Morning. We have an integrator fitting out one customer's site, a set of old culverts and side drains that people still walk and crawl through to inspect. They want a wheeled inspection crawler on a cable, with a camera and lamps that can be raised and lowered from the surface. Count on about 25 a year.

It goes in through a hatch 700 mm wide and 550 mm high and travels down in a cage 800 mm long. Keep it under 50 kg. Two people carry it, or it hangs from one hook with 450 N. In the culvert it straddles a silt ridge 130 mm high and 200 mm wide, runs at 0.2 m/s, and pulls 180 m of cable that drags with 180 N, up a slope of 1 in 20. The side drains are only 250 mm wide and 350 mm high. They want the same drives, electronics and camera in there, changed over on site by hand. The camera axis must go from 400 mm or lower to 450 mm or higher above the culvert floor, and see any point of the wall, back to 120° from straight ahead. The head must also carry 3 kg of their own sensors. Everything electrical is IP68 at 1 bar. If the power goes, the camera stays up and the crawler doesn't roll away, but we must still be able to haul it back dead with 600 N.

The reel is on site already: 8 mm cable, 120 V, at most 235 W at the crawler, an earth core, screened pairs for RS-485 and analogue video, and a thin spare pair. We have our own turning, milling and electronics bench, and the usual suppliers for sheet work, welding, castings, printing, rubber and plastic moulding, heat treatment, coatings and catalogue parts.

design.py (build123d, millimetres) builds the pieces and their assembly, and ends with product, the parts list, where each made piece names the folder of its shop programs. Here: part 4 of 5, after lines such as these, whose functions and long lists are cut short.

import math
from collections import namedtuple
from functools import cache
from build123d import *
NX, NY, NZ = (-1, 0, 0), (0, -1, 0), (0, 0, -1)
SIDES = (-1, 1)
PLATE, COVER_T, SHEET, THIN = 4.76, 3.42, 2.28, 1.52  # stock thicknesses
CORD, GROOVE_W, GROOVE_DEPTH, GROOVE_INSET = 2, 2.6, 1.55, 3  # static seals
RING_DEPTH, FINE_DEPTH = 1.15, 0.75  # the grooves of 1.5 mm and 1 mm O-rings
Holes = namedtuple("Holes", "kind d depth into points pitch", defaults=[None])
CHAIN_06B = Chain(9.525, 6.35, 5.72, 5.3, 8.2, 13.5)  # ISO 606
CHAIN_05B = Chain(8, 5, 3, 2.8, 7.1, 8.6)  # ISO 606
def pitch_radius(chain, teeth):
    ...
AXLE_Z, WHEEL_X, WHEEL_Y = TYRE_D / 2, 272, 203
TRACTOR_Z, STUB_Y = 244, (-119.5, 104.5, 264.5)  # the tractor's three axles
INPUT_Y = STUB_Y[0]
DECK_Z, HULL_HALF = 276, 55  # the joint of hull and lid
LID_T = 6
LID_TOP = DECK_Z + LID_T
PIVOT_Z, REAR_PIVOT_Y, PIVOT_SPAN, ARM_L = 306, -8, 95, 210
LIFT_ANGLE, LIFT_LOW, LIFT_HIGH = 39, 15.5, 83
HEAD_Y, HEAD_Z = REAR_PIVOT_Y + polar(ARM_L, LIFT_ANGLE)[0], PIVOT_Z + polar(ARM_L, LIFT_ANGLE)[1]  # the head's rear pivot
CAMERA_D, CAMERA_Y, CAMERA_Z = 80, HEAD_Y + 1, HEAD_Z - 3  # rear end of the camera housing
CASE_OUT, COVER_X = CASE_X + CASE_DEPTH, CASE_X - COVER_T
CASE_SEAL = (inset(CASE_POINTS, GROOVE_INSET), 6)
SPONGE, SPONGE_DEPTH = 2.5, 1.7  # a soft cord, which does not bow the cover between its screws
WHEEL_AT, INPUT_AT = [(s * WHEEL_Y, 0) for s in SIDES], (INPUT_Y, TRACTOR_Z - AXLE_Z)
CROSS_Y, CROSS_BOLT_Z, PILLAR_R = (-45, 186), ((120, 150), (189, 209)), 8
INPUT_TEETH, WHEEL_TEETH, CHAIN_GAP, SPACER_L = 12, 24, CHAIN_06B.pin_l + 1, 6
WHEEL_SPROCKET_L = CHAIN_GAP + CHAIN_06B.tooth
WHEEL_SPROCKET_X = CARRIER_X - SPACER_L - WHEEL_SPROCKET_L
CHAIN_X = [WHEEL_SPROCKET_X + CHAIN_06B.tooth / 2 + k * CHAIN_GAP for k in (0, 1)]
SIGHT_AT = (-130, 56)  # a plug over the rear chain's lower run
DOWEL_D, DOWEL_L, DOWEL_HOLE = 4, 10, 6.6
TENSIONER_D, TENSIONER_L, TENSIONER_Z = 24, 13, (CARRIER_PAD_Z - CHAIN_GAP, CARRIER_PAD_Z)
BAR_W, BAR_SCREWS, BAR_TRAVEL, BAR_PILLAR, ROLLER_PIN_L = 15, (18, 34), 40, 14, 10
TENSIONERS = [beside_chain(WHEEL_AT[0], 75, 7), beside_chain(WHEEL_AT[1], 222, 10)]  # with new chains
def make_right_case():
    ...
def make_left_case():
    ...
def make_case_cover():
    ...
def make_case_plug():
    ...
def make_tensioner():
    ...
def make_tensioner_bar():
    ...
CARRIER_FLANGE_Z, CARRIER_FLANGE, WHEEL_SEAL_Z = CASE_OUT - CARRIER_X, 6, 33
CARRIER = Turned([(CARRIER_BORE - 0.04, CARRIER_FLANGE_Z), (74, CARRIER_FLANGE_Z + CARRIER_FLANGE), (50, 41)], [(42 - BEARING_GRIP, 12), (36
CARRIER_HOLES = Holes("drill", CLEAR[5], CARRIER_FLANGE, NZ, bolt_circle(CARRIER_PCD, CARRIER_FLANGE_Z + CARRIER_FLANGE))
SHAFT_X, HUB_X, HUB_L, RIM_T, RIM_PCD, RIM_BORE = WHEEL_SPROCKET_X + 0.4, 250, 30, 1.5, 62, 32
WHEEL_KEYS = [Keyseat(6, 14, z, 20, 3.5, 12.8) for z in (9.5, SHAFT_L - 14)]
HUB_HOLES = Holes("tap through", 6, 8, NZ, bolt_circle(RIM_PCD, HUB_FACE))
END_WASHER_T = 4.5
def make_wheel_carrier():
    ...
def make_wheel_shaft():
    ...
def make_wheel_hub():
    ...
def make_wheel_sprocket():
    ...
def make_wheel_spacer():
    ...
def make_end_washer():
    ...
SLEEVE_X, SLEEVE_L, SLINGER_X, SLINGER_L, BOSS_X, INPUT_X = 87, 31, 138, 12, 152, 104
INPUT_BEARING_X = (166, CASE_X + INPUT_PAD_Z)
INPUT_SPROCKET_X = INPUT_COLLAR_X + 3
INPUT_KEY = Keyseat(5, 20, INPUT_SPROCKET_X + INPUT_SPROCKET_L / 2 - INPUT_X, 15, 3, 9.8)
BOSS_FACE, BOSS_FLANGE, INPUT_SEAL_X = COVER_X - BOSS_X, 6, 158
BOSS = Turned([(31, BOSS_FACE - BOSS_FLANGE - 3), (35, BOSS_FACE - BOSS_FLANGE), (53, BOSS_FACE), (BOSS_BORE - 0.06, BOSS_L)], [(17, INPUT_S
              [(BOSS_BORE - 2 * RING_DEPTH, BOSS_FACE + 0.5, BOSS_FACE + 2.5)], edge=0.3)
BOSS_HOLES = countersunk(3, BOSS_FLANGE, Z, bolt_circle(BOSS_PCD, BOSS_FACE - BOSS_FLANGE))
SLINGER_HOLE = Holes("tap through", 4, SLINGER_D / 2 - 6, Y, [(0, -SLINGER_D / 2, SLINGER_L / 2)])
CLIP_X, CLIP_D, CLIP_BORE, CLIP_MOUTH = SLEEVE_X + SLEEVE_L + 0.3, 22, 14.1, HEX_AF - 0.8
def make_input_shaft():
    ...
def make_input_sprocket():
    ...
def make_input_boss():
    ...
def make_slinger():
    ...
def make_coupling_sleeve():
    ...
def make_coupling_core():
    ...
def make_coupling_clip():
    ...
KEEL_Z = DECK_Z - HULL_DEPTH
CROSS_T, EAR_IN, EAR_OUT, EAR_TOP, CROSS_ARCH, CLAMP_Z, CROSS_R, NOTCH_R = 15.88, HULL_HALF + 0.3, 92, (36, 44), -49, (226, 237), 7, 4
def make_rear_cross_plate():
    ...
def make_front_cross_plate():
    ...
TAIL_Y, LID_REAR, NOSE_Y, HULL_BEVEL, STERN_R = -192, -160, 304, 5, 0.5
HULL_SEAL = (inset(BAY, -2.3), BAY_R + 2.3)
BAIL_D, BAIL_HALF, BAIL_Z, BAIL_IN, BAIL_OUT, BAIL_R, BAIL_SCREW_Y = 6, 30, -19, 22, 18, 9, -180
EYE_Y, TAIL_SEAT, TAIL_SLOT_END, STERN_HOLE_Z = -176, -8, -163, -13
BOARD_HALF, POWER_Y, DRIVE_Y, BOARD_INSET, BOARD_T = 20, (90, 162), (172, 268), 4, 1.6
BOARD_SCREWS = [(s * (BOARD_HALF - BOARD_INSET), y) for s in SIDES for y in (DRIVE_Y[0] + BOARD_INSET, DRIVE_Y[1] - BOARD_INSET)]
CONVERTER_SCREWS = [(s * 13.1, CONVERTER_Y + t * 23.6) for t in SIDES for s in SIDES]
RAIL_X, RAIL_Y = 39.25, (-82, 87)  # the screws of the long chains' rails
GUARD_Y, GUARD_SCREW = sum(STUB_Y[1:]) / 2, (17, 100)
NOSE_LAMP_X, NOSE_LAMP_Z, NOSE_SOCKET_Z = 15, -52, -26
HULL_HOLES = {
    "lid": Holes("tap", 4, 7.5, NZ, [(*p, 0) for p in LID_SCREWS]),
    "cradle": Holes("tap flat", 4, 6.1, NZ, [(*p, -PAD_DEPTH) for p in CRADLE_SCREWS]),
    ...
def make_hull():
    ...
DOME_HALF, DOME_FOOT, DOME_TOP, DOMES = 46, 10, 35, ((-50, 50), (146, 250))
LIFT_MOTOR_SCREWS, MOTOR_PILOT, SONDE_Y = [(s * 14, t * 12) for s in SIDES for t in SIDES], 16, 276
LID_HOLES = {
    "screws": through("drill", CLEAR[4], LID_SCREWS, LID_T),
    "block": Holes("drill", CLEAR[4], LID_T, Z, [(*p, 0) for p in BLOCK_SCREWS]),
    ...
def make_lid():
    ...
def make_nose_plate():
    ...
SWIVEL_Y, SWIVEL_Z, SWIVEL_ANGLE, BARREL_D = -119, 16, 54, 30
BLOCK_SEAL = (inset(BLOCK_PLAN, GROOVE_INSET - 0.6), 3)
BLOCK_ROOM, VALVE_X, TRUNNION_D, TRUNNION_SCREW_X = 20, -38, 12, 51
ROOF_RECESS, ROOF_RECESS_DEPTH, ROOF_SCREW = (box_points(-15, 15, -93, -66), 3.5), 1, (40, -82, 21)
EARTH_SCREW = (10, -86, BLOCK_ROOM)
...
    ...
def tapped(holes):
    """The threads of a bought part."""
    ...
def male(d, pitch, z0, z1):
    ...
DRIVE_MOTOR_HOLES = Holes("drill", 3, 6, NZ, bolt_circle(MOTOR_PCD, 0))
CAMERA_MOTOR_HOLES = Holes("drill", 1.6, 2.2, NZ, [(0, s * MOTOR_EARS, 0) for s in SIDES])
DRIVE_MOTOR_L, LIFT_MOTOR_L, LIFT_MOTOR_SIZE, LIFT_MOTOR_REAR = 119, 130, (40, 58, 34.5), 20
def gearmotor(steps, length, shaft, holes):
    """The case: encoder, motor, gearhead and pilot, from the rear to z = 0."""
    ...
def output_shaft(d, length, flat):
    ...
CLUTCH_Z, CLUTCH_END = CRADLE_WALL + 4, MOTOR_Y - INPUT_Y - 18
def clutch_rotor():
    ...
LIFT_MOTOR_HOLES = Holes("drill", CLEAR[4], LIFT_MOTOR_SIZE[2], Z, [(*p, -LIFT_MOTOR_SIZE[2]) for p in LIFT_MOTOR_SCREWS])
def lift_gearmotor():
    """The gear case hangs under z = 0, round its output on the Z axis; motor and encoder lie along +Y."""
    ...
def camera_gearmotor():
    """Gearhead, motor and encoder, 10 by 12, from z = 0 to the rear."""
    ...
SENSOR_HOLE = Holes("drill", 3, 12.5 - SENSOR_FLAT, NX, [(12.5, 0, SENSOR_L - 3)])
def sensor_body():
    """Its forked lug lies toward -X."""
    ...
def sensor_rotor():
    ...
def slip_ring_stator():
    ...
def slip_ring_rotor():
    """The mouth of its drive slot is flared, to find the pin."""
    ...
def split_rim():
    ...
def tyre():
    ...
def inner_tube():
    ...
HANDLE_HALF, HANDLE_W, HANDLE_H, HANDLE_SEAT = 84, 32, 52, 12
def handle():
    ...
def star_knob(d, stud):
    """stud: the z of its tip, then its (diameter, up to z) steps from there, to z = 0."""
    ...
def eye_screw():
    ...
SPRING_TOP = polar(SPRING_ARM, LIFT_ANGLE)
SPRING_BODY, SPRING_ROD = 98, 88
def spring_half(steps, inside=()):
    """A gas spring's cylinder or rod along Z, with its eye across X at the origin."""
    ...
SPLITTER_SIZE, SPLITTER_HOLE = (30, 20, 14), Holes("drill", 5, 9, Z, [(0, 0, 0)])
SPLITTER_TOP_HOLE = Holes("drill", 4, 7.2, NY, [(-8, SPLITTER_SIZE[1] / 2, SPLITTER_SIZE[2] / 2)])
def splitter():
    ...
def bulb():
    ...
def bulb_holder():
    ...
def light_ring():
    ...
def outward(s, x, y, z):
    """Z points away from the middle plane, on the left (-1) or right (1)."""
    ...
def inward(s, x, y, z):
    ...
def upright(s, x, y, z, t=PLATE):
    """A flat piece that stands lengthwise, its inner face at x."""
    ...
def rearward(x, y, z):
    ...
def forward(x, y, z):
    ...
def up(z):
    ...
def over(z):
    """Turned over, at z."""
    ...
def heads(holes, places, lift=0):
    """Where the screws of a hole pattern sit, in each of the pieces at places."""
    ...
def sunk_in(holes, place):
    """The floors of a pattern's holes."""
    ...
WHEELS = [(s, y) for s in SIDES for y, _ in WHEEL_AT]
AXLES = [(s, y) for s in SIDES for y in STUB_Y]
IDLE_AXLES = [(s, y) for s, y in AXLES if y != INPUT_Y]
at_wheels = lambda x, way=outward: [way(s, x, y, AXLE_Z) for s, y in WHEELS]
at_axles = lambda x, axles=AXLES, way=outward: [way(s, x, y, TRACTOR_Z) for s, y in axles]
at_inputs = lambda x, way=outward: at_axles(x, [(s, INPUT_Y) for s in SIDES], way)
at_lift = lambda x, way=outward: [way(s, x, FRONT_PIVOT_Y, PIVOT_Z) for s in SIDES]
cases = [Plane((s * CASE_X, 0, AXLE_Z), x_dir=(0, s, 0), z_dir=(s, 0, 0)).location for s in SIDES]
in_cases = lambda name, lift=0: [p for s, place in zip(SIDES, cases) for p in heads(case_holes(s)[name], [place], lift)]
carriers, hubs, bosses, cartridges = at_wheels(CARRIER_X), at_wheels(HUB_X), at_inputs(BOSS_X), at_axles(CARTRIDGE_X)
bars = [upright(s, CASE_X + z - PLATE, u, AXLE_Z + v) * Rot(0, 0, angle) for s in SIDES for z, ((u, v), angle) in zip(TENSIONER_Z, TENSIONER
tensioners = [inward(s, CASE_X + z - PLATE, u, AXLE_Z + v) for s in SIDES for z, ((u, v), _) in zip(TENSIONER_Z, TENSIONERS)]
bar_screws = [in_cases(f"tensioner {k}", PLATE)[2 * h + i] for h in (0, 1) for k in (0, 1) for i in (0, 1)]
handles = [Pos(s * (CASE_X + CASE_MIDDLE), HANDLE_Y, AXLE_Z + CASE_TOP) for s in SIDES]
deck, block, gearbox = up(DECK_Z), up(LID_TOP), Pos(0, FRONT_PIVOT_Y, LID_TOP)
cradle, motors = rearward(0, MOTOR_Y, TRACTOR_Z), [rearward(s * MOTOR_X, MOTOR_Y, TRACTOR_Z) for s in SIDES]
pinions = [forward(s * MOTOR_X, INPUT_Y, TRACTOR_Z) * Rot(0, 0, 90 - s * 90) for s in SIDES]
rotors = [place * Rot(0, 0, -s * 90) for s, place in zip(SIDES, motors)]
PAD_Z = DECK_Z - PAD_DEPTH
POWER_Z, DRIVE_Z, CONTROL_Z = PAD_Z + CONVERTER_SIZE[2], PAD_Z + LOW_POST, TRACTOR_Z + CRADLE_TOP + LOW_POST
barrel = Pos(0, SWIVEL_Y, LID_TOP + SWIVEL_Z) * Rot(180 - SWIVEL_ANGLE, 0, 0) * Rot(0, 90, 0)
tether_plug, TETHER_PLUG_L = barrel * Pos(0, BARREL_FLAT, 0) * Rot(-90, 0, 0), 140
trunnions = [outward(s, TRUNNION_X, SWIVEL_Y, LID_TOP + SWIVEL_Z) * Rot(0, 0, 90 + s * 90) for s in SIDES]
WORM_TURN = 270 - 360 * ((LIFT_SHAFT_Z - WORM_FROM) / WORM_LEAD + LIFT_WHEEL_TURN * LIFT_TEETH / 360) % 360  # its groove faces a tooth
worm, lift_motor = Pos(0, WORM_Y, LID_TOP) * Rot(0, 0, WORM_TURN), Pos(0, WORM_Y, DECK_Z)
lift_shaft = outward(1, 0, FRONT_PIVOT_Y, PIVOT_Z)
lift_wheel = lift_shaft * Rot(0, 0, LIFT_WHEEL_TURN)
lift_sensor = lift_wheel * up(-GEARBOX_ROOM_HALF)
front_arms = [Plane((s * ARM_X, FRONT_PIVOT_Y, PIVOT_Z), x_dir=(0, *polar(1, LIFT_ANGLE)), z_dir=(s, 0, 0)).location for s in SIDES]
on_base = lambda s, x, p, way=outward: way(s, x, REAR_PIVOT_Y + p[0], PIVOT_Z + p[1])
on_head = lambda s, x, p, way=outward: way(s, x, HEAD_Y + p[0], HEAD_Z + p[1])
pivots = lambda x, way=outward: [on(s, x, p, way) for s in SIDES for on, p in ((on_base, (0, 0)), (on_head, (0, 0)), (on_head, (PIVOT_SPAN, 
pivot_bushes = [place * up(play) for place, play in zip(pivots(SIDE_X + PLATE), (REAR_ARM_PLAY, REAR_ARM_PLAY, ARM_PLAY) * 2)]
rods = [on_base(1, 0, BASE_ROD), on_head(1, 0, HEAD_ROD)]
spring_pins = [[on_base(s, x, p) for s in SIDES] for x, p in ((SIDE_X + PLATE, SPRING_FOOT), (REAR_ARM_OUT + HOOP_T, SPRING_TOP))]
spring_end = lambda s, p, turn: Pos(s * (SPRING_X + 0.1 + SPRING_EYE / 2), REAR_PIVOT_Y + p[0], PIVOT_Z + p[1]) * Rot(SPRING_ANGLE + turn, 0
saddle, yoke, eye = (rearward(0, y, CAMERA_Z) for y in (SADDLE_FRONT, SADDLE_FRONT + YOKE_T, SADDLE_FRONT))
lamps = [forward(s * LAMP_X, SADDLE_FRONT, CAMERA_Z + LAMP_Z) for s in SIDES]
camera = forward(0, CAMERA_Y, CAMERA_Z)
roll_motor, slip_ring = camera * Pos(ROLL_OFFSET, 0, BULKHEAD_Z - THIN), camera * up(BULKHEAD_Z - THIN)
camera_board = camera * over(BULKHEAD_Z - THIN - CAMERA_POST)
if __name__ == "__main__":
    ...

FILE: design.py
    sockets, CAMERA_PLUG_L = [camera * over(-CAP_T), forward(0, NOSE_Y, DECK_Z + NOSE_SOCKET_Z)], 105
    TILT_Y = CAMERA_Y + TILT_Z
    shell, forks = outward(1, 0, TILT_Y, CAMERA_Z), [outward(s, FORK_IN, TILT_Y, CAMERA_Z) for s in SIDES]
    at_tilt = lambda x: [outward(s, x, TILT_Y, CAMERA_Z) for s in SIDES]
    tilt_motor, window = shell * Pos(0, -TILT_OFFSET, TILT_LEDGE) * Rot(0, 0, 90), forward(0, TILT_Y + SHELL_FACE, CAMERA_Z)
    camera_shafts = [roll_motor, tilt_motor * Rot(0, 0, 180)]
    hall_switches = [camera * Pos(*ROLL_HOME, BULKHEAD_Z), shell * Pos(*TILT_HOME, TILT_LEDGE + THIN)]
    fork_plug = forks[0] * Pos(0, -FORK_REACH / 2, FORK_T - CHANNEL_DEPTH)
    hoop = on_base(1, 0, SPRING_TOP) * Rot(0, -90, 0) * Rot(HOOP_ANGLE, 0, 0)
    lamp_splitter = upright(1, -SIDE_X, HEAD_Y + SPLITTER_AT[0], HEAD_Z + SPLITTER_AT[1])
    blanks = [*heads(BLOCK_HOLES["cheek screws"], [block]), *(on_base(s, SIDE_X + PLATE, BASE_BLANK) for s in SIDES), *heads(SADDLE_HOLES["blanks"], [saddle])]  # screws that keep the threads for accessories clean
    TETHER_D, CLAMP_AT, CLAMP_HALF = 8, (110, -556, 10), 34
    CORD_Z = CORD / 2 - GROOVE_DEPTH

    bearings = {name: bearing(*sizes) for name, sizes in {"6004": (20, 42, 12), "6002": (15, 32, 9), "6902": (15, 28, 7), "6805": (25, 37, 7), "688": (8, 16, 5)}.items()}
    BEARINGS = {"Wheel": "6004", "Input": "6002", "Axle": "6902", "Lift": "6902", "Roll": "6805", "Tilt": "688"}
    bearing_places = {
        "Wheel": [place * up(z) for place in carriers for z in (0, 12 + SPACER_L)],
        "Input": [outward(s, x, INPUT_Y, TRACTOR_Z) for s in SIDES for x in INPUT_BEARING_X],
        "Axle": [place * up(z) for place in cartridges for z in STUB_BEARING_Z],
        "Lift": at_lift(LIFT_BEARING_X),
        "Roll": [camera * up(z) for z in ROLL_BEARING_Z],
        "Tilt": at_tilt(TILT_BEARING_Z),
    }

    def copies(shape, places):
        return [place * shape for place in places]

    def ring_copies(name, ring):
        return copies(bearings[BEARINGS[name]][ring], bearing_places[name])

    def case_chain(k):
        small, large = ((p, pitch_radius(CHAIN_06B, n), n) for p, n in ((INPUT_AT, INPUT_TEETH), (WHEEL_AT[k], WHEEL_TEETH)))
        roller = (TENSIONERS[k][0], (TENSIONER_D + CHAIN_06B.plate_h) / 2, 0)
        return copies(roller_chain(CHAIN_06B, [small, roller, large] if k else [small, large, roller]), [upright(s, CHAIN_X[k], 0, AXLE_Z, 0) for s in SIDES])

    def axle_chain(k):
        sprockets = [((y, 0), pitch_radius(CHAIN_05B, AXLE_TEETH), AXLE_TEETH) for y in STUB_Y[k:k + 2]]
        return copies(roller_chain(CHAIN_05B, sprockets), [upright(s, AXLE_SPROCKET_X[k] + AXLE_SPROCKET_L / 2, 0, TRACTOR_Z, 0) for s in SIDES])

    assembly = Compound(children=[
        deck * make_hull(),  # Hull-1
        deck * make_lid(),  # Lid-1
        deck * up(CORD_Z) * cord_seal(HULL_SEAL),  # Hull seal-1
        *copies(cap_screw(4, 12), heads(HULL_HOLES["lid"], [deck], LID_T)),  # Lid screw
        rearward(0, DOMES[1][1] + PLATE, DECK_Z) * make_nose_plate(),  # Nose plate-1
        *copies(button_screw(3, 10), heads(LID_HOLES["nose plate"], [deck], PLATE)),  # Nose plate screw
        Pos(0, SONDE_Y, LID_TOP) * sonde(),  # Sonde-1
        Pos(0, SONDE_Y, DECK_Z - 4) * with_hexagon(washer(8, 12, 4), 13, 0, 4, 8),  # Sonde nut-1
        *copies(rings([(12, 0), (22, 14)], [(0, 13), (17, 14)], -11), heads(HULL_HOLES["nose lamps"], [deck])),  # Nose lamp
        *copies(rings([(16, 0), (26, 4), (18, 12)], [(0, 6), (13, 12)], -10), sockets),  # Socket
        sockets[1] * rings([(24, 16)], [(18, 12.5), (0, 16)], 4),  # Socket cap-1
        Pos(0, TAIL_Y, DECK_Z + BAIL_Z) * make_towing_bail(),  # Towing bail-1
        *copies(cap_screw(3, 20), heads(HULL_HOLES["bail screws"], [deck])),  # Bail screw
        Pos(0, EYE_Y, DECK_Z + TAIL_SEAT) * eye_screw(),  # Tow eye-1
        block * make_tail_block(),  # Tail block-1
        block * up(-CORD_Z) * cord_seal(BLOCK_SEAL),  # Block seal-1
        *copies(cap_screw(4, 12), heads(LID_HOLES["block"], [deck])),  # Block screw
        block * Pos(*ROOF_SCREW) * button_screw(4, 6),  # Roof screw-1
        block * Pos(*EARTH_SCREW) * over(0) * button_screw(4, 6),  # Earth screw-1
        *copies(gland(), [*heads(BLOCK_HOLES["glands"], [block]), *(place * over(0) for place in lamps)]),  # Gland
        *copies(with_hexagon(rings([(8, 4), (9, 16)], start=-6.5), 12, 0, 4), heads(BLOCK_HOLES["valve"], [block])),  # Fill valve
        barrel * make_swivel_barrel(),  # Swivel barrel-1
        *copies(make_swivel_trunnion(), trunnions),  # Swivel trunnion
        *copies(o_ring(9.5, 1.5), [place * up(z) for place in trunnions for _, z in TRUNNION_RINGS[:2]]),  # Trunnion ring
        *copies(o_ring(11.5, 1.5), [place * up(TRUNNION_RINGS[2][1]) for place in trunnions]),  # Trunnion end ring
        *copies(set_screw(4, 6), heads(BLOCK_HOLES["set screws"], [block])),  # Trunnion screw
        forward(VALVE_X, SWIVEL_Y + LINER_FROM, LID_TOP + SWIVEL_Z) * washer(LINER_D - 1, LINER_D, LINER_L),  # Wire liner-1
        tether_plug * rings([(12, 0), (23, 5), (20, 18)], [(8, -2), (0, 12), (14, 18)], -7),  # Tether socket-1
        tether_plug * fluted(rings([(28, 22), (25, 26), (28, 50)], [(20, 18), (0, 50)], 5.5, 0.8), 28, (8, 22), (26, 46)),  # Tether plug-1
        tether_plug * lathed([(0, 50), (14.5, 50), (14.5, 78), (12, 82), (7, TETHER_PLUG_L), (0, TETHER_PLUG_L)]),  # Tether boot-1
        rearward(*CLAMP_AT) * lathed([(TETHER_D / 2, -CLAMP_HALF), (7, -CLAMP_HALF), (10, -20), (10, 20), (7, CLAMP_HALF), (TETHER_D / 2, CLAMP_HALF)]),  # Tether clamp-1

        *copies(make_axle_cartridge(), cartridges),  # Axle cartridge
        *copies(o_ring(31.5, 1.5), [place * up(sum(CARTRIDGE.grooves[0][1:]) / 2) for place in cartridges]),  # Cartridge ring
        *copies(sunk_screw(3, 8), heads(CARTRIDGE_HOLES[0], cartridges)),  # Cartridge screw
        *ring_copies("Axle", 0),  # Axle bearing inner
        *ring_copies("Axle", 1),  # Axle bearing outer
        *copies(lip_seal(18, 28, 5), [place * up(STUB_SEAL_Z) for place in cartridges]),  # Axle seal
        *copies(lip_seal(15, 24, 5), [*(place * over(GAS_SEAL_Z) for place in cartridges), *at_lift(LIFT_SEAL_X + 5, inward)]),  # Gas seal
        *copies(make_drive_axle(), at_inputs(STUB_X)),  # Drive axle
        *copies(make_stub_axle(), at_axles(STUB_X, IDLE_AXLES)),  # Stub axle
        *copies(e_clip(9, 18.5, 1.1), [outward(s, AXLE_SPROCKET_X[1] - 1.1, y, TRACTOR_Z) * Rot(0, 0, s * 90) for s, y in AXLES]),  # Axle clip
        *copies(make_axle_sprocket(), [outward(s, AXLE_SPROCKET_X[k], y, TRACTOR_Z) for s in SIDES for k in (0, 1) for y in STUB_Y[k:k + 2]]),  # Axle sprocket
        *copies(make_axle_spacer(), [outward(s, AXLE_SPROCKET_X[0], STUB_Y[2], TRACTOR_Z) for s in SIDES]),  # Axle spacer
        *axle_chain(0),  # Long axle chain
        *axle_chain(1),  # Short axle chain
        *copies(make_chain_rail(), [Pos(s * RAIL_X, 0, PAD_Z) for s in SIDES]),  # Chain rail
        *copies(cap_screw(3, 10), heads(HULL_HOLES["rails"], [deck], RAIL_SEAT)),  # Rail screw
        *copies(make_chain_guard(), [Pos(0, GUARD_Y, PAD_Z) * Rot(0, 0, 90 - s * 90) for s in SIDES]),  # Chain guard
        *copies(cap_screw(3, 8), heads(HULL_HOLES["guards"], [deck], GUARD_TAB)),  # Guard screw
        *copies(crown_bevel(), at_inputs(MOTOR_X)),  # Bevel gear
        *copies(bevel_pinion(), pinions),  # Bevel pinion
        *copies(parallel_key(PINION_KEY), [place * Rot(0, 0, 90) * up(PINION_KEY.z) for place in rotors]),  # Pinion key
        *copies(set_screw(4, 5), [place * Pos(0, 8.5, PINION_SCREW_Z) * Rot(-90, 0, 0) for place in pinions]),  # Pinion screw
        *copies(make_small_hub(), at_axles(SMALL_HUB_X)),  # Small hub
        *copies(make_small_tyre(), at_axles(SMALL_HUB_X)),  # Small tyre
        *copies(make_end_washer(), [*at_axles(SMALL_FACE_X, IDLE_AXLES), *at_wheels(WHEEL_SPROCKET_X, inward), *at_lift(ARM_OUT)]),  # End washer
        *copies(sunk_screw(6, 16), [place * up(END_WASHER_T) for place in (*at_axles(SMALL_FACE_X, IDLE_AXLES), *at_wheels(WHEEL_SPROCKET_X, inward), *at_lift(ARM_OUT))]),  # End screw
        *copies(make_wheel_collar(), at_inputs(SMALL_FACE_X)),  # Wheel collar
        *copies(set_screw(4, 10), heads(COLLAR_HOLE, at_inputs(SMALL_FACE_X), -1)),  # Collar screw
        cradle * make_motor_cradle(),  # Motor cradle-1
        *copies(button_screw(4, 10), heads(HULL_HOLES["cradle"], [deck], CRADLE_FOOT)),  # Cradle screw
        *copies(dowel(), [*sunk_in(HULL_HOLES["dowels"], deck), *sunk_in(GEARBOX_HOLES["dowels"], gearbox), *in_cases("dowels", -DOWEL_HOLE)]),  # Dowel
        *copies(gearmotor([(30, -107), (32, -44), (30, -43), (32, 0), (MOTOR_PILOT - 0.04, 2)], DRIVE_MOTOR_L, 8, DRIVE_MOTOR_HOLES), motors),  # Drive motor
        *copies(output_shaft(8, 18, 0.5), rotors),  # Drive motor output
        *copies(cap_screw(3, 8), heads(DRIVE_MOTOR_HOLES, motors, CRADLE_WALL)),  # Motor screw
        *copies(rings([(CLUTCH_D - 0.04, CRADLE_L), (33, CRADLE_L + 2)], [(20, CRADLE_L), (8.1, CRADLE_L + 2)], CLUTCH_Z), motors),  # Clutch
        *copies(clutch_rotor(), rotors),  # Clutch rotor
        *copies(set_screw(4, 5), heads(CRADLE_HOLES["set screws"], [cradle], 0.98)),  # Clutch screw
        *copies(post(LOW_POST), [*heads(HULL_HOLES["boards"], [deck]), *heads(CRADLE_HOLES["board"], [cradle])]),  # Low post
        up(PAD_Z) * converter(),  # Converter-1
        *copies(cap_screw(3, 20), [Pos(*p, POWER_Z + BOARD_T) for p in CONVERTER_SCREWS]),  # Converter screw
        Pos(0, BRIDGE_Y, PAD_Z) * block_of((36, 14, LOW_POST)),  # Gap pad-1
        up(POWER_Z) * make_power_board(),  # Power board-1
        up(DRIVE_Z) * make_drive_board(),  # Drive board-1
        up(CONTROL_Z) * make_control_board(),  # Control board-1
        *copies(cap_screw(3, 6), [*(Pos(*p, DRIVE_Z + BOARD_T) for p in BOARD_SCREWS), *(Pos(*p, CONTROL_Z + BOARD_T) for p in CONTROL_SCREWS), *(camera_board * Pos(*p, BOARD_T) for p in CAMERA_BOARD_SCREWS)]),  # Board screw
        gearbox * make_lift_gearbox(),  # Lift gearbox-1
        gearbox * up(-CORD_Z) * cord_seal(GEARBOX_SEAL),  # Gearbox seal-1
        *copies(cap_screw(4, 14), heads(LID_HOLES["gearbox"], [deck])),  # Gearbox screw
        lift_motor * lift_gearmotor(),  # Lift motor-1
        lift_motor * Rot(0, 0, WORM_TURN) * output_shaft(8, LID_T + WORM_FOOT + WORM_BORE_L - 0.5, 1),  # Lift motor output-1
        *copies(cap_screw(4, 40), heads(LIFT_MOTOR_HOLES, [lift_motor])),  # Lift motor screw
        *copies(rings([(MOTOR_PILOT + 0.03, 0), (22, WORM_BUSH_FLANGE)], [(WORM_JOURNAL + 0.03, WORM_BUSH_FLANGE)], WORM_BUSH_FLANGE - WORM_BUSH_L, 0.2), [worm, worm * over(WORM_ROOM_H)]),  # Worm bush
        worm * make_lift_worm(),  # Lift worm-1
        lift_wheel * worm_wheel(),  # Lift wheel-1
        lift_wheel * Rot(0, 0, -90) * make_lift_shaft(),  # Lift shaft-1
        *copies(parallel_key(LIFT_KEY), [lift_wheel * Rot(0, 0, s * 90) * up(LIFT_KEY.z) for s in SIDES]),  # Lift key
        lift_shaft * up(LIFT_CLIP_X) * Rot(0, 0, -90) * e_clip(*LIFT_CLIP),  # Lift clip-1
        *ring_copies("Lift", 0),  # Lift bearing inner
        *ring_copies("Lift", 1),  # Lift bearing outer
        *copies(lip_seal(15, 28, 5), at_lift(LIFT_BEARING_X + 7.5)),  # Lift seal
        lift_shaft * up(-GEARBOX_ROOM_HALF) * sensor_body(),  # Lift sensor-1
        *copies(dowel(), sunk_in(GEARBOX_HOLES["sensor"], gearbox)),  # Sensor dowel
        lift_sensor * sensor_rotor(),  # Lift sensor rotor-1
        *copies(set_screw(3, 5), heads(SENSOR_HOLE, [lift_sensor], 5 - SENSOR_HOLE.depth)),  # Sensor screw
        *copies(cap_screw(5, 8), [*heads(GEARBOX_HOLES["mounts"], [gearbox]), *heads(SADDLE_HOLES["mounts"], [saddle])]),  # Mount screw
        *copies(button_screw(4, 6), blanks),  # Blanking screw
        *copies(make_base_plate(), [upright(s, SIDE_X, REAR_PIVOT_Y, PIVOT_Z) for s in SIDES]),  # Base plate
        *copies(make_base_spacer(), [on_base(s, HULL_HALF, p) for s in SIDES for p in BASE_SCREWS]),  # Base spacer
        *copies(star_knob(30, (-16, (5, 0))), [on_base(s, SIDE_X + PLATE, BASE_SCREWS[0]) for s in SIDES]),  # Base knob
        *copies(button_screw(5, 16), [on_base(s, SIDE_X + PLATE, BASE_SCREWS[1]) for s in SIDES]),  # Base screw
        *copies(cap_screw(5, 12), [on_base(s, SIDE_X + PLATE, p) for s in SIDES for p in LIFT_STOPS]),  # Stop screw
        *copies(lock_nut(5, 8, 4.7, 6.2), [on_base(s, SIDE_X, p, inward) for s in SIDES for p in LIFT_STOPS]),  # Stop nut
        *copies(make_cross_rod(), rods),  # Cross rod
        *copies(make_roller(), [place * up(k * ROLLER_PITCH - SIDE_X + 0.1) for place in rods for k in range(ROLLERS)]),  # Roller
        *copies(button_screw(5, 12), heads(CROSS_ROD_HOLES, rods, PLATE)),  # Rod screw
        *copies(make_rear_arm(), [upright(s, REAR_ARM_X, REAR_PIVOT_Y, PIVOT_Z) * Rot(0, 0, LIFT_ANGLE) for s in SIDES]),  # Rear arm
        *copies(make_front_arm(), front_arms),  # Front arm
        *copies(rings([(15, BUSH_FLANGE), (BUSH_D, BUSH_L)], [(8.04, BUSH_L)], edge=0.1), pivot_bushes),  # Pivot bush
        *copies(shoulder_screw(), pivots(SIDE_X + PLATE)),  # Pivot screw
        *copies(lock_nut(6, 10, 5.2, 7), [*pivots(SIDE_X, inward), *(on_base(s, x, p, inward) for x, p in ((SIDE_X, SPRING_FOOT), (REAR_ARM_X, SPRING_TOP)) for s in SIDES)]),  # Pivot nut
        hoop * make_hoop(),  # Hoop-1
        *copies(button_screw(5, 8), heads(HOOP_HOLES[2:], [hoop])),  # Hoop screw
        *copies(make_lower_spring_pin(), spring_pins[0]),  # Lower spring pin
        *copies(make_upper_spring_pin(), spring_pins[1]),  # Upper spring pin
        *copies(e_clip(4, 9, 0.7), [on_base(s, SPRING_X + SPRING_EYE + 0.25, p) for s in SIDES for p in (SPRING_FOOT, SPRING_TOP)]),  # Spring clip
        *copies(spring_half([(5.5, 10), (12, SPRING_BODY)], [(0, 20), (4.1, SPRING_BODY)]), [spring_end(s, SPRING_TOP, 90) for s in SIDES]),  # Gas spring
        *copies(spring_half([(5.5, 14), (4, SPRING_ROD)]), [spring_end(s, SPRING_FOOT, -90) for s in SIDES]),  # Gas spring rod
        *copies(make_head_plate(), [upright(s, SIDE_X, HEAD_Y, HEAD_Z) for s in SIDES]),  # Head plate
        saddle * make_camera_saddle(),  # Camera saddle-1
        saddle * make_camera_strap(),  # Camera strap-1
        *copies(button_screw(5, 12), [*(on_head(s, SIDE_X + PLATE, p) for s in SIDES for p in HEAD_SCREWS), on_head(-1, SIDE_X + PLATE, SPLITTER_AT)]),  # Head screw
        *copies(cap_screw(5, 20), heads(SADDLE_HOLES["strap"], [saddle], STRAP_EAR + CLAMP_GAP)),  # Strap screw
        lamp_splitter * splitter(),  # Lamp splitter-1
        *copies(button_screw(4, 6), heads(SPLITTER_TOP_HOLE, [lamp_splitter])),  # Splitter screw
        yoke * make_lamp_yoke(),  # Lamp yoke-1
        *copies(cap_screw(4, 16), heads(SADDLE_HOLES["yoke"], [saddle], YOKE_T)),  # Yoke screw
        eye * make_lifting_eye(),  # Lifting eye-1
        *copies(cap_screw(3, 16), heads(EYE_HOLES["heads"], [eye], -EYE_HOLES["heads"].depth)),  # Eye screw
        *copies(make_lamp_shell(), lamps),  # Lamp shell
        *copies(set_screw(4, 5), heads(YOKE_HOLES["set screws"], [yoke], -0.03)),  # Lamp screw
        *copies(bulb_holder(), [place * up(LAMP_BACK) for place in lamps]),  # Bulb holder
        *copies(bulb(), [place * up(HOLDER_Z) for place in lamps]),  # Bulb
        *copies(o_ring(GLASS_D, 1.5), [place * up(BEZEL_Z - LAMP_GLAND + 1) for place in lamps]),  # Lamp ring
        *copies(rings([(GLASS_D, GLASS_T)]), [place * up(GLASS_Z) for place in lamps]),  # Lamp glass
        *copies(make_lamp_bezel(), [place * up(BEZEL_Z) for place in lamps]),  # Lamp bezel
        camera * make_camera_housing(),  # Camera housing-1
        camera * make_camera_cap(),  # Camera cap-1
        camera * up(CAP_RING_Z) * o_ring(68.5, 2),  # Cap ring-1
        *copies(sunk_screw(3, 8), heads(HOUSING_HOLES[2:5], [camera])),  # Cap screw
        sockets[0] * fluted(rings([(30, 12), (27, 14), (24, 22)], [(18, 12.5), (0, 22)], 4, 0.8), 30, (4, 12)),  # Camera plug-1
        sockets[0] * lathed([(0, 22), (11.5, 22), (11.5, 50), (6, CAMERA_PLUG_L), (0, CAMERA_PLUG_L)]),  # Camera boot-1
        slip_ring * make_roll_plate(),  # Roll plate-1
        *copies(rings([(PIN_D, PIN_L)]), [*sunk_in(HOUSING_HOLES[-1], camera), *sunk_in(SHELL_HOLES["dowels"], shell)]),  # Plate dowel
        *copies(post(CAMERA_POST, 6), heads(HOUSING_HOLES[1], [camera], THIN)),  # Camera post
        camera_board * make_camera_board(),  # Camera board-1
        *copies(camera_gearmotor(), [roll_motor, tilt_motor]),  # Camera motor
        *copies(output_shaft(3, THIN + PINION_Z + GEAR_W, 0.5), camera_shafts),  # Camera motor output
        *copies(cap_screw(1.6, 3), heads(CAMERA_MOTOR_HOLES, [roll_motor, tilt_motor], THIN)),  # Camera motor screw
        *copies(make_camera_pinion(), [place * up(THIN + PINION_Z) for place in camera_shafts]),  # Camera pinion
        *copies(rings([(HALL_D, 0)], start=-7, edge=0.2), hall_switches),  # Hall switch
        *copies(rings([(MAGNET_D, MAGNET_T)], edge=0.15), [*sunk_in(ROLL_MAGNET, camera), *sunk_in(TILT_MAGNET, shell)]),  # Home magnet
        slip_ring * slip_ring_stator(),  # Slip ring-1
        slip_ring * slip_ring_rotor(),  # Slip ring rotor-1
        camera * outward(1, DRIVE_PIN_R, 0, DRIVE_PIN_Z) * rings([(DRIVE_PIN_D, DRIVE_PIN_L)], edge=0.2),  # Drive pin-1
        *copies(cap_screw(2, 3), [slip_ring * Pos(0, s * SLIP_EARS, 0) * over(-SLIP_FLANGE) for s in SIDES]),  # Slip ring screw
        *ring_copies("Roll", 0),  # Roll bearing inner
        *ring_copies("Roll", 1),  # Roll bearing outer
        *copies(lip_seal(28, 37, 4), [camera * up(z) for z in ROLL_SEAL_Z]),  # Roll seal
        camera * make_seal_sleeve(),  # Seal sleeve-1
        camera * up(SLEEVE_RING_Z) * o_ring(23.5, 1),  # Sleeve ring-1
        camera * make_roll_spindle(),  # Roll spindle-1
        camera * make_roll_gear(),  # Roll gear-1
        camera * make_roll_hub(),  # Roll hub-1
        camera * up(ROLL_LINING_Z) * washer(*ROLL_LINING),  # Roll lining-1
        camera * up(ROLL_SHIM_Z) * disc_spring(ROLL_SPRING),  # Roll spring-1
        camera * up(ROLL_SHIM_Z) * washer(*ROLL_SHIM),  # Roll shim-1
        *copies(cap_screw(2, 8), heads(ROLL_HUB_HOLES, [camera])),  # Roll gear screw
        *copies(make_fork_arm(), forks),  # Fork arm
        *copies(make_fork_cover(), [place * up(FORK_T) for place in forks]),  # Fork cover
        *copies(button_screw(3, 20), heads(FORK_HOLES["spindle"], forks, SHEET)),  # Fork screw
        *copies(button_screw(3, 8), heads(FORK_HOLES["cover"], forks, SHEET)),  # Fork cover screw
        *copies(set_screw(3, 10), heads(FORK_HOLES["set screw"], forks, 10 + TILT_FLAT - FORK_W / 2)),  # Fork set screw
        at_tilt(0)[0] * make_tilt_trunnion(),  # Tilt trunnion-1
        forks[0] * up(FORK_T - RING_DEPTH + FORK_CORD / 2) * cord_seal(FORK_SEAL, FORK_CORD),  # Fork seal-1
        forks[0] * Pos(0, -FORK_REACH, RING_DEPTH - 0.75) * o_ring(FORK_RING[0], 1.5),  # Fork ring-1
        at_tilt(TILT_RING_Z)[0] * o_ring(6.5, 1),  # Tilt ring-1
        fork_plug * block_of(FORK_PLUG, 0.5),  # Fork plug-1
        shell * make_tilt_gear(),  # Tilt gear-1
        shell * make_tilt_spindle(),  # Tilt spindle-1
        shell * make_tilt_hub(),  # Tilt hub-1
        shell * up(TILT_LINING_Z) * washer(*TILT_LINING),  # Tilt lining-1
        shell * up(TILT_SPRING_Z) * disc_spring(TILT_SPRING),  # Tilt spring-1
        shell * over(TILT_HUB_Z) * washer(3.2, 9, 0.8),  # Tilt hub washer-1
        shell * over(TILT_HUB_Z - 0.8) * button_screw(3, 6),  # Tilt hub screw-1
        shell * make_camera_shell(),  # Camera shell-1
        shell * make_shell_cover(),  # Shell cover-1
        shell * up(sum(SHELL_COVER.grooves[0][1:]) / 2) * o_ring(50.5, 1.5),  # Shell ring-1
        *ring_copies("Tilt", 0),  # Tilt bearing inner
        *ring_copies("Tilt", 1),  # Tilt bearing outer
        *copies(lip_seal(8, 16, 4), at_tilt(SHELL_HALF - 4)),  # Tilt seal
        shell * Pos(0, STOP_PIN_R, -SHELL_HALF - 4) * rings([(PIN_D, PIN_L)]),  # Stop pin-1
        shell * up(TILT_LEDGE) * make_tilt_plate(),  # Tilt plate-1
        *copies(button_screw(3, 6), heads(SHELL_HOLES["plate"], [shell], THIN)),  # Tilt plate screw
        window * rings([(14.8, SHELL_WALL - SHELL_FACE), (16, -3), (11, -0.5)], [(0, -1.5), (7, -0.5)], -SHELL_FACE - 5),  # Camera module-1
        window * up(-3) * light_ring(),  # Light ring-1
        window * up(0.75 - WINDOW_RING[2]) * o_ring(24, 1.5),  # Window ring-1
        window * rings([(WINDOW_D, WINDOW_T)]),  # Window-1
        window * make_window_bezel(),  # Window bezel-1
        *copies(cap_screw(2, 8), heads(WINDOW_BEZEL_HOLES[1], [window], -WINDOW_BEZEL_HOLES[1].depth)),  # Bezel screw
        rearward(0, CROSS_Y[0] + CROSS_T / 2, KEEL_Z) * make_rear_cross_plate(),  # Rear cross plate-1

        rearward(0, CROSS_Y[1] + CROSS_T / 2, KEEL_Z) * make_front_cross_plate(),  # Front cross plate-1
        *copies(star_knob(34, (-45, (5.8, -40), (8, 0))), [outward(s, HULL_HALF - 4 + 45, y, z) for s in SIDES for y, z in zip(CROSS_Y, CLAMP_Z)]),  # Clamp knob
        *copies(sunk_screw(8, 65), in_cases("cross bolts")),  # Cross bolt
        cases[0] * make_left_case(),  # Left case-1
        cases[1] * make_right_case(),  # Right case-1
        *copies(cord_seal(CASE_SEAL, SPONGE), [place * up(SPONGE_DEPTH - SPONGE / 2) for place in cases]),  # Case seal
        *copies(o_ring(5.5, 1.5), in_cases("cover rings", 0.75 - RING_DEPTH)),  # Cover screw ring
        *copies(o_ring(9.5, 1.5), in_cases("cross rings", 0.75 - RING_DEPTH)),  # Cross bolt ring
        *copies(o_ring(DOWEL_D, 1), in_cases("dowel rings", 0.5 - FINE_DEPTH)),  # Dowel ring
        *copies(make_case_cover(), [upright(s, COVER_X, 0, AXLE_Z, COVER_T) for s in SIDES]),  # Case cover
        *copies(button_screw(5, 12), in_cases("cover", COVER_T)),  # Cover screw
        *copies(sunk_screw(4, 8), in_cases("grease ports")),  # Grease screw
        *copies(set_screw(8, 6), in_cases("drain")),  # Drain screw
        *copies(make_case_plug(), [*(p * up(-3) for p in at_wheels(COVER_X, inward)), *at_inputs(CASE_OUT - 3), *(inward(s, COVER_X + 3, SIGHT_AT[0], AXLE_Z + SIGHT_AT[1]) for s in SIDES)]),  # Case plug
        *copies(handle(), handles),  # Handle
        *copies(cap_screw(6, 20), in_cases("handle", HANDLE_SEAT)),  # Handle screw
        *copies(make_coupling_sleeve(), at_inputs(SLEEVE_X)),  # Coupling sleeve
        *copies(make_coupling_core(), at_inputs(SLEEVE_X)),  # Coupling core
        *copies(make_coupling_clip(), [place * Rot(0, 0, 90 - s * 90) for s, place in zip(SIDES, at_inputs(CLIP_X))]),  # Coupling clip
        *copies(make_input_shaft(), at_inputs(INPUT_X)),  # Input shaft
        *copies(make_slinger(), at_inputs(SLINGER_X)),  # Slinger
        *copies(set_screw(4, 12), heads(SLINGER_HOLE, at_inputs(SLINGER_X), -1.51)),  # Slinger screw
        *copies(make_input_boss(), bosses),  # Input boss
        *copies(o_ring(35.5, 1.5), [place * up(sum(BOSS.grooves[0][1:]) / 2) for place in bosses]),  # Boss ring
        *copies(sunk_screw(3, 10), heads(BOSS_HOLES[0], bosses)),  # Boss screw
        *copies(lip_seal(15, 26, 6), at_inputs(INPUT_SEAL_X)),  # Input seal
        *ring_copies("Input", 0),  # Input bearing inner
        *ring_copies("Input", 1),  # Input bearing outer
        *copies(parallel_key(INPUT_KEY), at_inputs(INPUT_X + INPUT_KEY.z)),  # Input key
        *copies(make_input_sprocket(), at_inputs(INPUT_SPROCKET_X)),  # Input sprocket
        *copies(washer(5.3, 18, 1.2), at_inputs(INPUT_BEARING_X[1] + 9)),  # Input washer
        *copies(button_screw(5, 10), at_inputs(INPUT_BEARING_X[1] + 10.2)),  # Input screw
        *case_chain(0),  # Rear chain
        *case_chain(1),  # Front chain
        *copies(make_tensioner_bar(), bars),  # Tensioner bar
        *copies(make_tensioner(), [place * up(0.1) for place in tensioners]),  # Tensioner
        *copies(shoulder_screw(ROLLER_PIN_L, 6), tensioners),  # Tensioner pin
        *copies(washer(5.3, 10, 1), bar_screws),  # Tensioner washer
        *copies(button_screw(5, 12), [place * up(1) for place in bar_screws]),  # Tensioner screw
        *copies(make_wheel_carrier(), carriers),  # Wheel carrier
        *copies(o_ring(46.5, 2), [place * up(sum(CARRIER.grooves[0][1:]) / 2) for place in carriers]),  # Carrier ring
        *copies(cap_screw(5, 12), heads(CARRIER_HOLES, carriers)),  # Carrier screw
        *ring_copies("Wheel", 0),  # Wheel bearing inner
        *ring_copies("Wheel", 1),  # Wheel bearing outer
        *copies(lip_seal(25, 42, 7), [place * up(WHEEL_SEAL_Z) for place in carriers]),  # Wheel seal
        *copies(make_wheel_spacer(), [place * up(z) for place in carriers for z in (-SPACER_L, 12)]),  # Wheel spacer
        *copies(make_wheel_shaft(), at_wheels(SHAFT_X)),  # Wheel shaft
        *copies(parallel_key(WHEEL_KEYS[0]), [place * up(key.z) for place in at_wheels(SHAFT_X) for key in WHEEL_KEYS]),  # Wheel key
        *copies(make_wheel_sprocket(), [outward(s, WHEEL_SPROCKET_X, y, AXLE_Z) * (over(WHEEL_SPROCKET_L) if y > 0 else up(0)) for s, y in WHEELS]),  # Wheel sprocket
        *copies(make_wheel_hub(), hubs),  # Wheel hub
        *copies(washer(8.4, 24, 2), at_wheels(HUB_X + HUB_L)),  # Hub washer
        *copies(hex_bolt(8, 16, 13, 5.3), at_wheels(HUB_X + HUB_L + 2)),  # Hub bolt
        *copies(split_rim(), at_wheels(WHEEL_X)),  # Rim
        *copies(inner_tube(), at_wheels(WHEEL_X)),  # Inner tube
        *copies(tyre(), at_wheels(WHEEL_X)),  # Tyre
        *copies(cap_screw(6, 10), heads(HUB_HOLES, hubs, 2 * RIM_T)),  # Wheel bolt
    ])

    # ------------------------------------------------------------ pieces
    BRASS, ALU, STAINLESS, STEEL, ACETAL = "brass C360", "aluminium 6061-T6", "stainless steel 303", "steel C45", "acetal (POM)"
    BLACK_ALU, GREY_ALU = "#1e2024 anodised aluminium", "#6d7076 anodised aluminium"
    MADE = {
        (BRASS, "brass"): ["Hull", "Case plug", "Roll gear", "Tilt gear", "Camera pinion"],
        (ALU, "aluminium"): ["Left case", "Right case", "Case cover", "Rear cross plate", "Front cross plate", "Wheel carrier", "Wheel hub", "Small hub", "Motor cradle", "Lamp yoke", "Lifting eye", "Lamp bezel"],
        (ALU, BLACK_ALU): ["Input boss", "Lift gearbox", "Camera saddle", "Camera strap", "Lamp shell", "Camera housing", "Camera cap", "Window bezel"],
        (ALU, GREY_ALU): ["Lid", "Tail block", "Base plate", "Head plate", "Roll spindle", "Fork arm", "Fork cover", "Camera shell", "Shell cover"],
        (STAINLESS, "stainless steel"): ["Swivel barrel", "Swivel trunnion", "Axle cartridge", "Drive axle", "Stub axle", "End washer", "Wheel collar", "Roll hub", "Tilt hub", "Cross rod", "Roller", "Lower spring pin",
                                         "Upper spring pin", "Tilt trunnion", "Tilt spindle", "Input shaft", "Wheel shaft", "Wheel spacer", "Axle spacer", "Base spacer", "Coupling core", "Input sprocket", "Wheel sprocket"],
        ("stainless steel 304", "stainless steel"): ["Nose plate", "Towing bail", "Rear arm", "Front arm", "Hoop", "Roll plate", "Tilt plate", "Tensioner bar"],
        ("stainless steel 420", "stainless steel"): ["Lift shaft", "Seal sleeve"],
        (STEEL, "blackened steel"): ["Axle sprocket"],
        ("alloy steel 42CrMo4", "steel"): ["Lift worm"],
        ("PA12", "white plastic"): ["Chain rail", "Chain guard"],
        (ACETAL, "white plastic"): ["Coupling sleeve", "Tensioner"],
        (ACETAL, "#9a9ca2 plastic"): ["Coupling clip"],
        (ACETAL, "#23252b plastic"): ["Slinger"],
        ("rubber NR", "#33363d rubber"): ["Small tyre"],
        ("FR4", "green plastic"): ["Power board", "Drive board", "Control board", "Camera board"],
    }
    pieces = {name: {"folder": name.lower().replace(" ", "_"), "material": material, "finish": finish} for (material, finish), names in MADE.items() for name in names}
    for name, t, is_male in (("Lamp shell", LAMP_SHELL, False), ("Lamp bezel", LAMP_BEZEL, True), ("Camera shell", SHELL, False), ("Shell cover", SHELL_COVER, True), ("Lower spring pin", SPRING_PINS[0], True), ("Upper spring pin", SPRING_PINS[1], True)):
        pieces[name]["threads"] = [male(*thread) | {"male": is_male} for thread in t.threads]

    # Screws without a lock nut go in with medium threadlocker, which also seals those of the input bosses, grease ports and drains, and the fork's set screws; it is not drawn.
    # The lid screws and block screws go in without it, since their threads carry the earth
    STANDARD = {
        "ISO4762 M1.6x3": ["Camera motor screw"], "ISO4762 M2x3": ["Slip ring screw"], "ISO4762 M2x8": ["Roll gear screw", "Bezel screw"], "ISO4762 M3x6": ["Board screw"], "ISO4762 M3x8": ["Motor screw", "Guard screw"],
        "ISO4762 M3x10": ["Rail screw"], "ISO4762 M3x16": ["Eye screw"], "ISO4762 M3x20": ["Bail screw", "Converter screw"], "ISO4762 M4x12": ["Lid screw", "Block screw"], "ISO4762 M4x14": ["Gearbox screw"],
        "ISO4762 M4x16": ["Yoke screw"], "ISO4762 M4x40": ["Lift motor screw"], "ISO4762 M5x8": ["Mount screw"], "ISO4762 M5x12": ["Carrier screw", "Stop screw"], "ISO4762 M5x20": ["Strap screw"], "ISO4762 M6x10": ["Wheel bolt"], "ISO4762 M6x20": ["Handle screw"],
        "ISO10642 M3x8": ["Cartridge screw", "Cap screw"], "ISO10642 M3x10": ["Boss screw"], "ISO10642 M4x8": ["Grease screw"], "ISO10642 M6x16": ["End screw"], "ISO10642 M8x65": ["Cross bolt"],
        "ISO7380 M3x6": ["Tilt plate screw", "Tilt hub screw"], "ISO7380 M3x8": ["Fork cover screw"], "ISO7380 M3x10": ["Nose plate screw"], "ISO7380 M3x20": ["Fork screw"], "ISO7380 M4x6": ["Roof screw", "Earth screw", "Blanking screw", "Splitter screw"], "ISO7380 M4x10": ["Cradle screw"],
        "ISO7380 M5x8": ["Hoop screw"], "ISO7380 M5x10": ["Input screw"], "ISO7380 M5x12": ["Rod screw", "Head screw", "Cover screw", "Tensioner screw"], "ISO7380 M5x16": ["Base screw"], "ISO4017 M8x16": ["Hub bolt"],
        "ISO4026 M3x5": ["Sensor screw"], "ISO4026 M3x10": ["Fork set screw"], "ISO4026 M4x5": ["Pinion screw", "Clutch screw", "Lamp screw"], "ISO4026 M4x6": ["Trunnion screw"],
        "ISO4026 M4x10": ["Collar screw"], "ISO4026 M4x12": ["Slinger screw"], "ISO4026 M8x6": ["Drain screw"], "ISO7089 M5": ["Tensioner washer"], "ISO7040 M5": ["Stop nut"], "ISO7040 M6": ["Pivot nut"], "ISO4035 M8": ["Sonde nut"],
        "ISO2338 4x10": ["Dowel", "Sensor dowel"], "ISO2338 3x10": ["Stop pin", "Plate dowel"], "ISO2338 2x8": ["Drive pin"], "DIN6799 9": ["Axle clip"], "DIN6799 4": ["Spring clip"], "GLAND M12": ["Gland"], "MAGNET 3x2": ["Home magnet"],
    }
    pieces |= {name: {"bought": size, "finish": "stainless steel"} for size, names in STANDARD.items() for name in names}
    pieces |= {f"{name} bearing {ring}": {"bought": f"BEARING {size}", **({"material": "stainless steel 440C"} if name in ("Wheel", "Input") else {})} for name, size in BEARINGS.items() for ring in ("inner", "outer")}
    RINGS = {"Trunnion": "9.5x1.5", "Trunnion end": "11.5x1.5", "Cartridge": "31.5x1.5", "Lamp": "41x1.5", "Cap": "68.5x2", "Shell": "50.5x1.5", "Window": "24x1.5", "Carrier": "46.5x2",
             "Boss": "35.5x1.5", "Cover screw": "5.5x1.5", "Cross bolt": "9.5x1.5", "Dowel": "4x1", "Fork": "8x1.5", "Tilt": "6.5x1", "Sleeve": "23.5x1"}
    pieces |= {f"{name} ring": {"bought": f"ORING {size}", "material": "rubber FKM" if name == "Lamp" else "rubber NBR"} for name, size in RINGS.items()}
    LIP_SEALS = {"Axle": "18x28x5", "Lift": "15x28x5", "Roll": "28x37x4", "Tilt": "8x16x4", "Input": "15x26x6", "Wheel": "25x42x7"}
    pieces |= {f"{name} seal": {"bought": f"pressure shaft seal {size} NBR with dust lip, 3 bar", "material": "rubber NBR", "finish": "black rubber"} for name, size in LIP_SEALS.items()}
    pieces |= {f"{name} seal": {"bought": f"O-ring of 2 mm NBR cord, for the {name.lower()}", "material": "rubber NBR", "finish": "black rubber"} for name in ("Hull", "Block", "Gearbox")}

    def bought(what, material, finish, grams=None, threads=()):
        return {"bought": what, "material": material, "finish": finish, **({"grams": grams} if grams else {}), **({"threads": list(threads)} if threads else {})}

    def female(d, pitch, z0, z1):
        return male(d, pitch, z0, z1) | {"male": False}

    WHEEL = "pneumatic wheel 3.00-4: block tyre, tube and split pressed rim"
    DRIVE_MOTOR = "DC motor 24 V 40 W 4800 rpm with 32 mm planetary gearhead 81:1 and encoder"
    LIFT_MOTOR = "DC motor 24 V 10 W 5000 rpm with right-angle worm gearhead 312:1 and encoder, case 58x40, 130 long"
    CAMERA_MOTOR = "DC motor 12 V 1 W with 10x12 metal spur gearhead 1000:1, 35 rpm, and encoder, 34 long"
    CLUTCH, GAS_SPRING = "electromagnetic tooth clutch 24 V 5 W 8 N m, with output shaft in its own bearings", "stainless gas spring 4/12, 100 N, stroke 40, 165 between its eyes"
    SLIP_RING, SENSOR = "capsule slip ring 12.5 mm, 12 ways 2 A, with slotted drive collar", "hollow-shaft potentiometer 10 kOhm, bore 17 with flat, torque lug and two preset limit switches"
    TETHER_PLUG, CAMERA_PLUG = "watertight tether plug 10-pole 250 V 5 A, with coupling nut M20x1 and bend boot", "watertight cable plug 10-pole 5 A, with bend boot"
    post_threads = lambda length, stud=5: [male(3, 0.5, 0, -stud), female(3, 0.5, length, length - 5.2)]
    pieces |= {
        "Tyre": bought(WHEEL, "rubber NR", "#858c96 rubber", 680), "Inner tube": bought(WHEEL, "rubber", "black rubber", 130), "Rim": bought(WHEEL, "steel DC01", "#9a9c8c paint"),
        "Case seal": bought("ring of 2.5 mm closed-cell NBR sponge cord", "foam", "black rubber"), "Fork seal": bought("O-ring of 1.5 mm NBR cord, for the fork", "rubber NBR", "black rubber"),
        "Wire liner": bought("soft polyurethane sleeve 7x6, 23 long", "TPE", "white plastic") | {"flexible": True},
        "Gas seal": bought("pressure shaft seal 15x24x5 NBR, 5 bar", "rubber NBR", "black rubber"), "Fork plug": bought("nano strip connector 12-pole 1 A, two rows, mated pair", "PBT-GF30", "black plastic", 1),
        "Hall switch": bought("Hall switch 3.3 V, potted 3x7, with leads", "PBT-GF30", "black plastic", 0.3), "Gap pad": bought("self-adhesive silicone thermal gap pad 3 W/mK, 36x14", "silicone", "#8fa6c8 rubber", 9),
        "Converter": bought("isolated DC-DC converter, DOSA quarter brick with baseplate, 66 to 160 V in (200 V surge), 24 V 10 A out, negative on/off logic", "aluminium", "black plastic", 80),
        "Drive motor": bought(DRIVE_MOTOR, "steel", "steel", 470, tapped(DRIVE_MOTOR_HOLES)), "Drive motor output": bought(DRIVE_MOTOR, "steel", "steel"),
        "Lift motor": bought(LIFT_MOTOR, "steel", "steel", 370), "Lift motor output": bought(LIFT_MOTOR, "steel", "steel"),
        "Camera motor": bought(CAMERA_MOTOR, "steel", "steel", 12, tapped(CAMERA_MOTOR_HOLES)), "Camera motor output": bought(CAMERA_MOTOR, "steel", "steel"),
        "Clutch": bought(CLUTCH, "steel", "zinc steel", 90), "Clutch rotor": bought(CLUTCH, "steel", "steel", 70),
        "Bevel gear": bought("hardened bevel gear module 1.5, 30 teeth, hexagon bore 12", STEEL, "steel"),
        "Bevel pinion": bought("hardened bevel gear module 1.5, 15 teeth, bore 8 with keyway", STEEL, "steel", threads=tapped(Holes("tap", 4, 4.5, NY, [(0, 8.5, PINION_SCREW_Z)]))),
        "Rear chain": bought("stainless roller chain 06B-1, 48 links, riveted endless", "stainless steel 304", "stainless steel", 185),
        "Front chain": bought("stainless roller chain 06B-1, 90 links, riveted endless", "stainless steel 304", "stainless steel", 350),
        "Long axle chain": bought("roller chain 05B-1, 70 links, riveted endless", "steel", "steel", 100), "Short axle chain": bought("roller chain 05B-1, 54 links, riveted endless", "steel", "steel", 78),
        "Wheel key": bought("parallel key DIN 6885 A 6x6x14", "stainless steel 316", "steel"), "Input key": bought("parallel key DIN 6885 A 5x5x20", "stainless steel 316", "steel"),
        "Pinion key": bought("parallel key DIN 6885 A 2x2x12", STEEL, "steel"), "Lift key": bought("parallel key DIN 6885 A 5x5x28", STEEL, "steel"),
        "Lift clip": bought("E-clip for a groove of 15, 29 across, 1.5 thick", "spring steel", "blackened steel"),
        **{f"{name} spring": bought(f"disc spring {s.d:g}x{s.bore:g}x{s.t:g}, free height {s.free:g}", "spring steel", "blackened steel") | {"flexible": True} for name, s in (("Roll", ROLL_SPRING), ("Tilt", TILT_SPRING))},
        **{f"{name} lining": bought("clutch friction washer {:g}x{:g}x{:g}, coefficient 0.4".format(*sizes), "phenolic laminate", "#5a4632 plastic") for name, sizes in (("Roll", ROLL_LINING), ("Tilt", TILT_LINING))},
        "Roll shim": bought("hardened support ring 25x28.5x1", "spring steel", "steel"), "Tilt hub washer": bought("large washer ISO 7093 M3", "stainless steel 304", "stainless steel"),
        "Hub washer": bought("large washer ISO 7093 M8", "stainless steel 304", "stainless steel"), "Input washer": bought("large washer 5.3x18x1.2", "stainless steel 304", "stainless steel"),
        "Worm bush": bought("flanged sintered bronze bush 12x16x6", "sintered bronze", "bronze"),
        "Lift wheel": bought("throated worm wheel of CuAl10Ni5Fe4, module 2, 24 teeth, for one start right hand, bored 17 with two keyways", "aluminium bronze", "bronze"),
        "Tensioner pin": bought("shoulder screw, shoulder 8x10, thread M6x6", "stainless steel 304", "stainless steel", threads=[male(6, 1, 0, -6)]),
        "Pivot screw": bought(f"shoulder screw, shoulder 8x{PIVOT_SHOULDER} (length to order), thread M6x13", "stainless steel 304", "stainless steel", threads=[male(6, 1, 0, -13)]),
        "Pivot bush": bought("flanged polymer plain bush 8x10x5.5", ACETAL, "#303030 plastic"),
        "Gas spring": bought(GAS_SPRING, "stainless steel 316", "stainless steel", 40), "Gas spring rod": bought(GAS_SPRING, "stainless steel 316", "stainless steel", 12),
        "Handle": bought("bridge handle 140 mm, polyamide", "PA6-GF30", "#4b5059 plastic", 90),
        "Base knob": bought("star knob 30 with stainless stud M5x16", "PA6-GF30", "#23252b plastic", 15, [male(5, 0.8, 0, -16)]),
        "Clamp knob": bought("star knob 34 with stainless dog-point stud M8x45", "PA6-GF30", "#23252b plastic", 35, [male(8, 1.25, 0, -40)]),
        "Tow eye": bought("stainless eye screw M6", "stainless steel 316", "stainless steel", threads=[male(6, 1, 0, -10)]),
        "Fill valve": bought("gas fill valve M8 with cap and bonded seal", BRASS, "brass", threads=[male(8, 1.25, 0, -6.5)]),
        "Nose lamp": bought("sealed LED lamp 24 V 3 W, M12 stud with O-ring", "stainless steel 316", "stainless steel", 30, [male(12, 1.5, 0, -11)]),
        "Socket": bought("watertight bulkhead socket 10-pole 5 A, M16 with O-ring", BRASS, "chrome", 25, [male(16, 1.5, 0, -10), male(18, 1, 4, 12)]),
        "Socket cap": bought("sealing cap for the bulkhead socket", BRASS, "chrome", 15, [female(18, 1, 4, 12.5)]),
        "Camera plug": bought(CAMERA_PLUG, BRASS, "chrome", 45, [female(18, 1, 4, 12.5)]), "Camera boot": bought(CAMERA_PLUG, "TPU", "#3c3f48 rubber", 25),
        "Tether socket": bought("watertight bulkhead socket 10-pole 250 V 5 A, M12x1 with O-ring and leads", BRASS, "brass", 30, [male(12, 1, 0, -7), male(20, 1, 5, 18)]),
        "Tether plug": bought(TETHER_PLUG, BRASS, "brass", 130, [female(20, 1, 5.5, 18)]), "Tether boot": bought(TETHER_PLUG, "TPU", "#55565e rubber", 45),
        "Tether clamp": bought("strain-relief cable clamp for 8 mm tether", "aluminium", "aluminium", 35),
        "Lamp splitter": bought("potted Y connector, 1 in 2 out in parallel, 24 V 5 A", "PA6", "#5c6268 plastic", 15, tapped(SPLITTER_HOLE) + tapped(SPLITTER_TOP_HOLE)),
        "Bulb": bought("halogen reflector bulb MR11 24 V 20 W", "glass", "chrome", 15), "Bulb holder": bought("ceramic bulb holder GU4", "ceramic", "white plastic", 6),
        "Lamp glass": bought("borosilicate glass disc 41x4", "glass", "clear"), "Window": bought("sapphire window 28x3", "glass", "clear", 7),
        "Camera module": bought("colour CCD camera module 12 V 1.5 W, 4 mm lens with autofocus, M16x1 barrel", "aluminium", "black plastic", 20, [male(16, 1, -3, SHELL_WALL - SHELL_FACE)]),
        "Light ring": bought("LED ring light 12 V 2 W, 21x12", "FR4", "white plastic", 2),
        "Slip ring": bought(SLIP_RING, "PBT-GF30", "black plastic", 8), "Slip ring rotor": bought(SLIP_RING, "PBT-GF30", "black plastic", 2),
        "Lift sensor": bought(SENSOR, "PBT-GF30", "blue plastic", 12), "Lift sensor rotor": bought(SENSOR, BRASS, "brass", 15, tapped(SENSOR_HOLE)),
        "Sonde": bought("potted locating sonde 512 Hz 24 V 0.5 W, hollow M8 stud with O-ring", "PA6", "black plastic", 40, [male(8, 1.25, 0, -SONDE_STUD)]),
        "Low post": bought("hexagon spacer M3x6, male-female", BRASS, "brass", threads=post_threads(LOW_POST)),
        "Camera post": bought("hexagon spacer M3x14, male-female", BRASS, "brass", threads=post_threads(CAMERA_POST, 6)),
    }

    # ------------------------------------------------------------ bodies, joints and joins
    def nth(k, *names, per=1):
        """The k-th copy (from 0) of each piece, or its k-th set of per copies."""
        return [f"{name}-{k * per + i + 1}" for name in names for i in range(per)]

    def one(k, name):
        return f"{name}-{k + 1}"
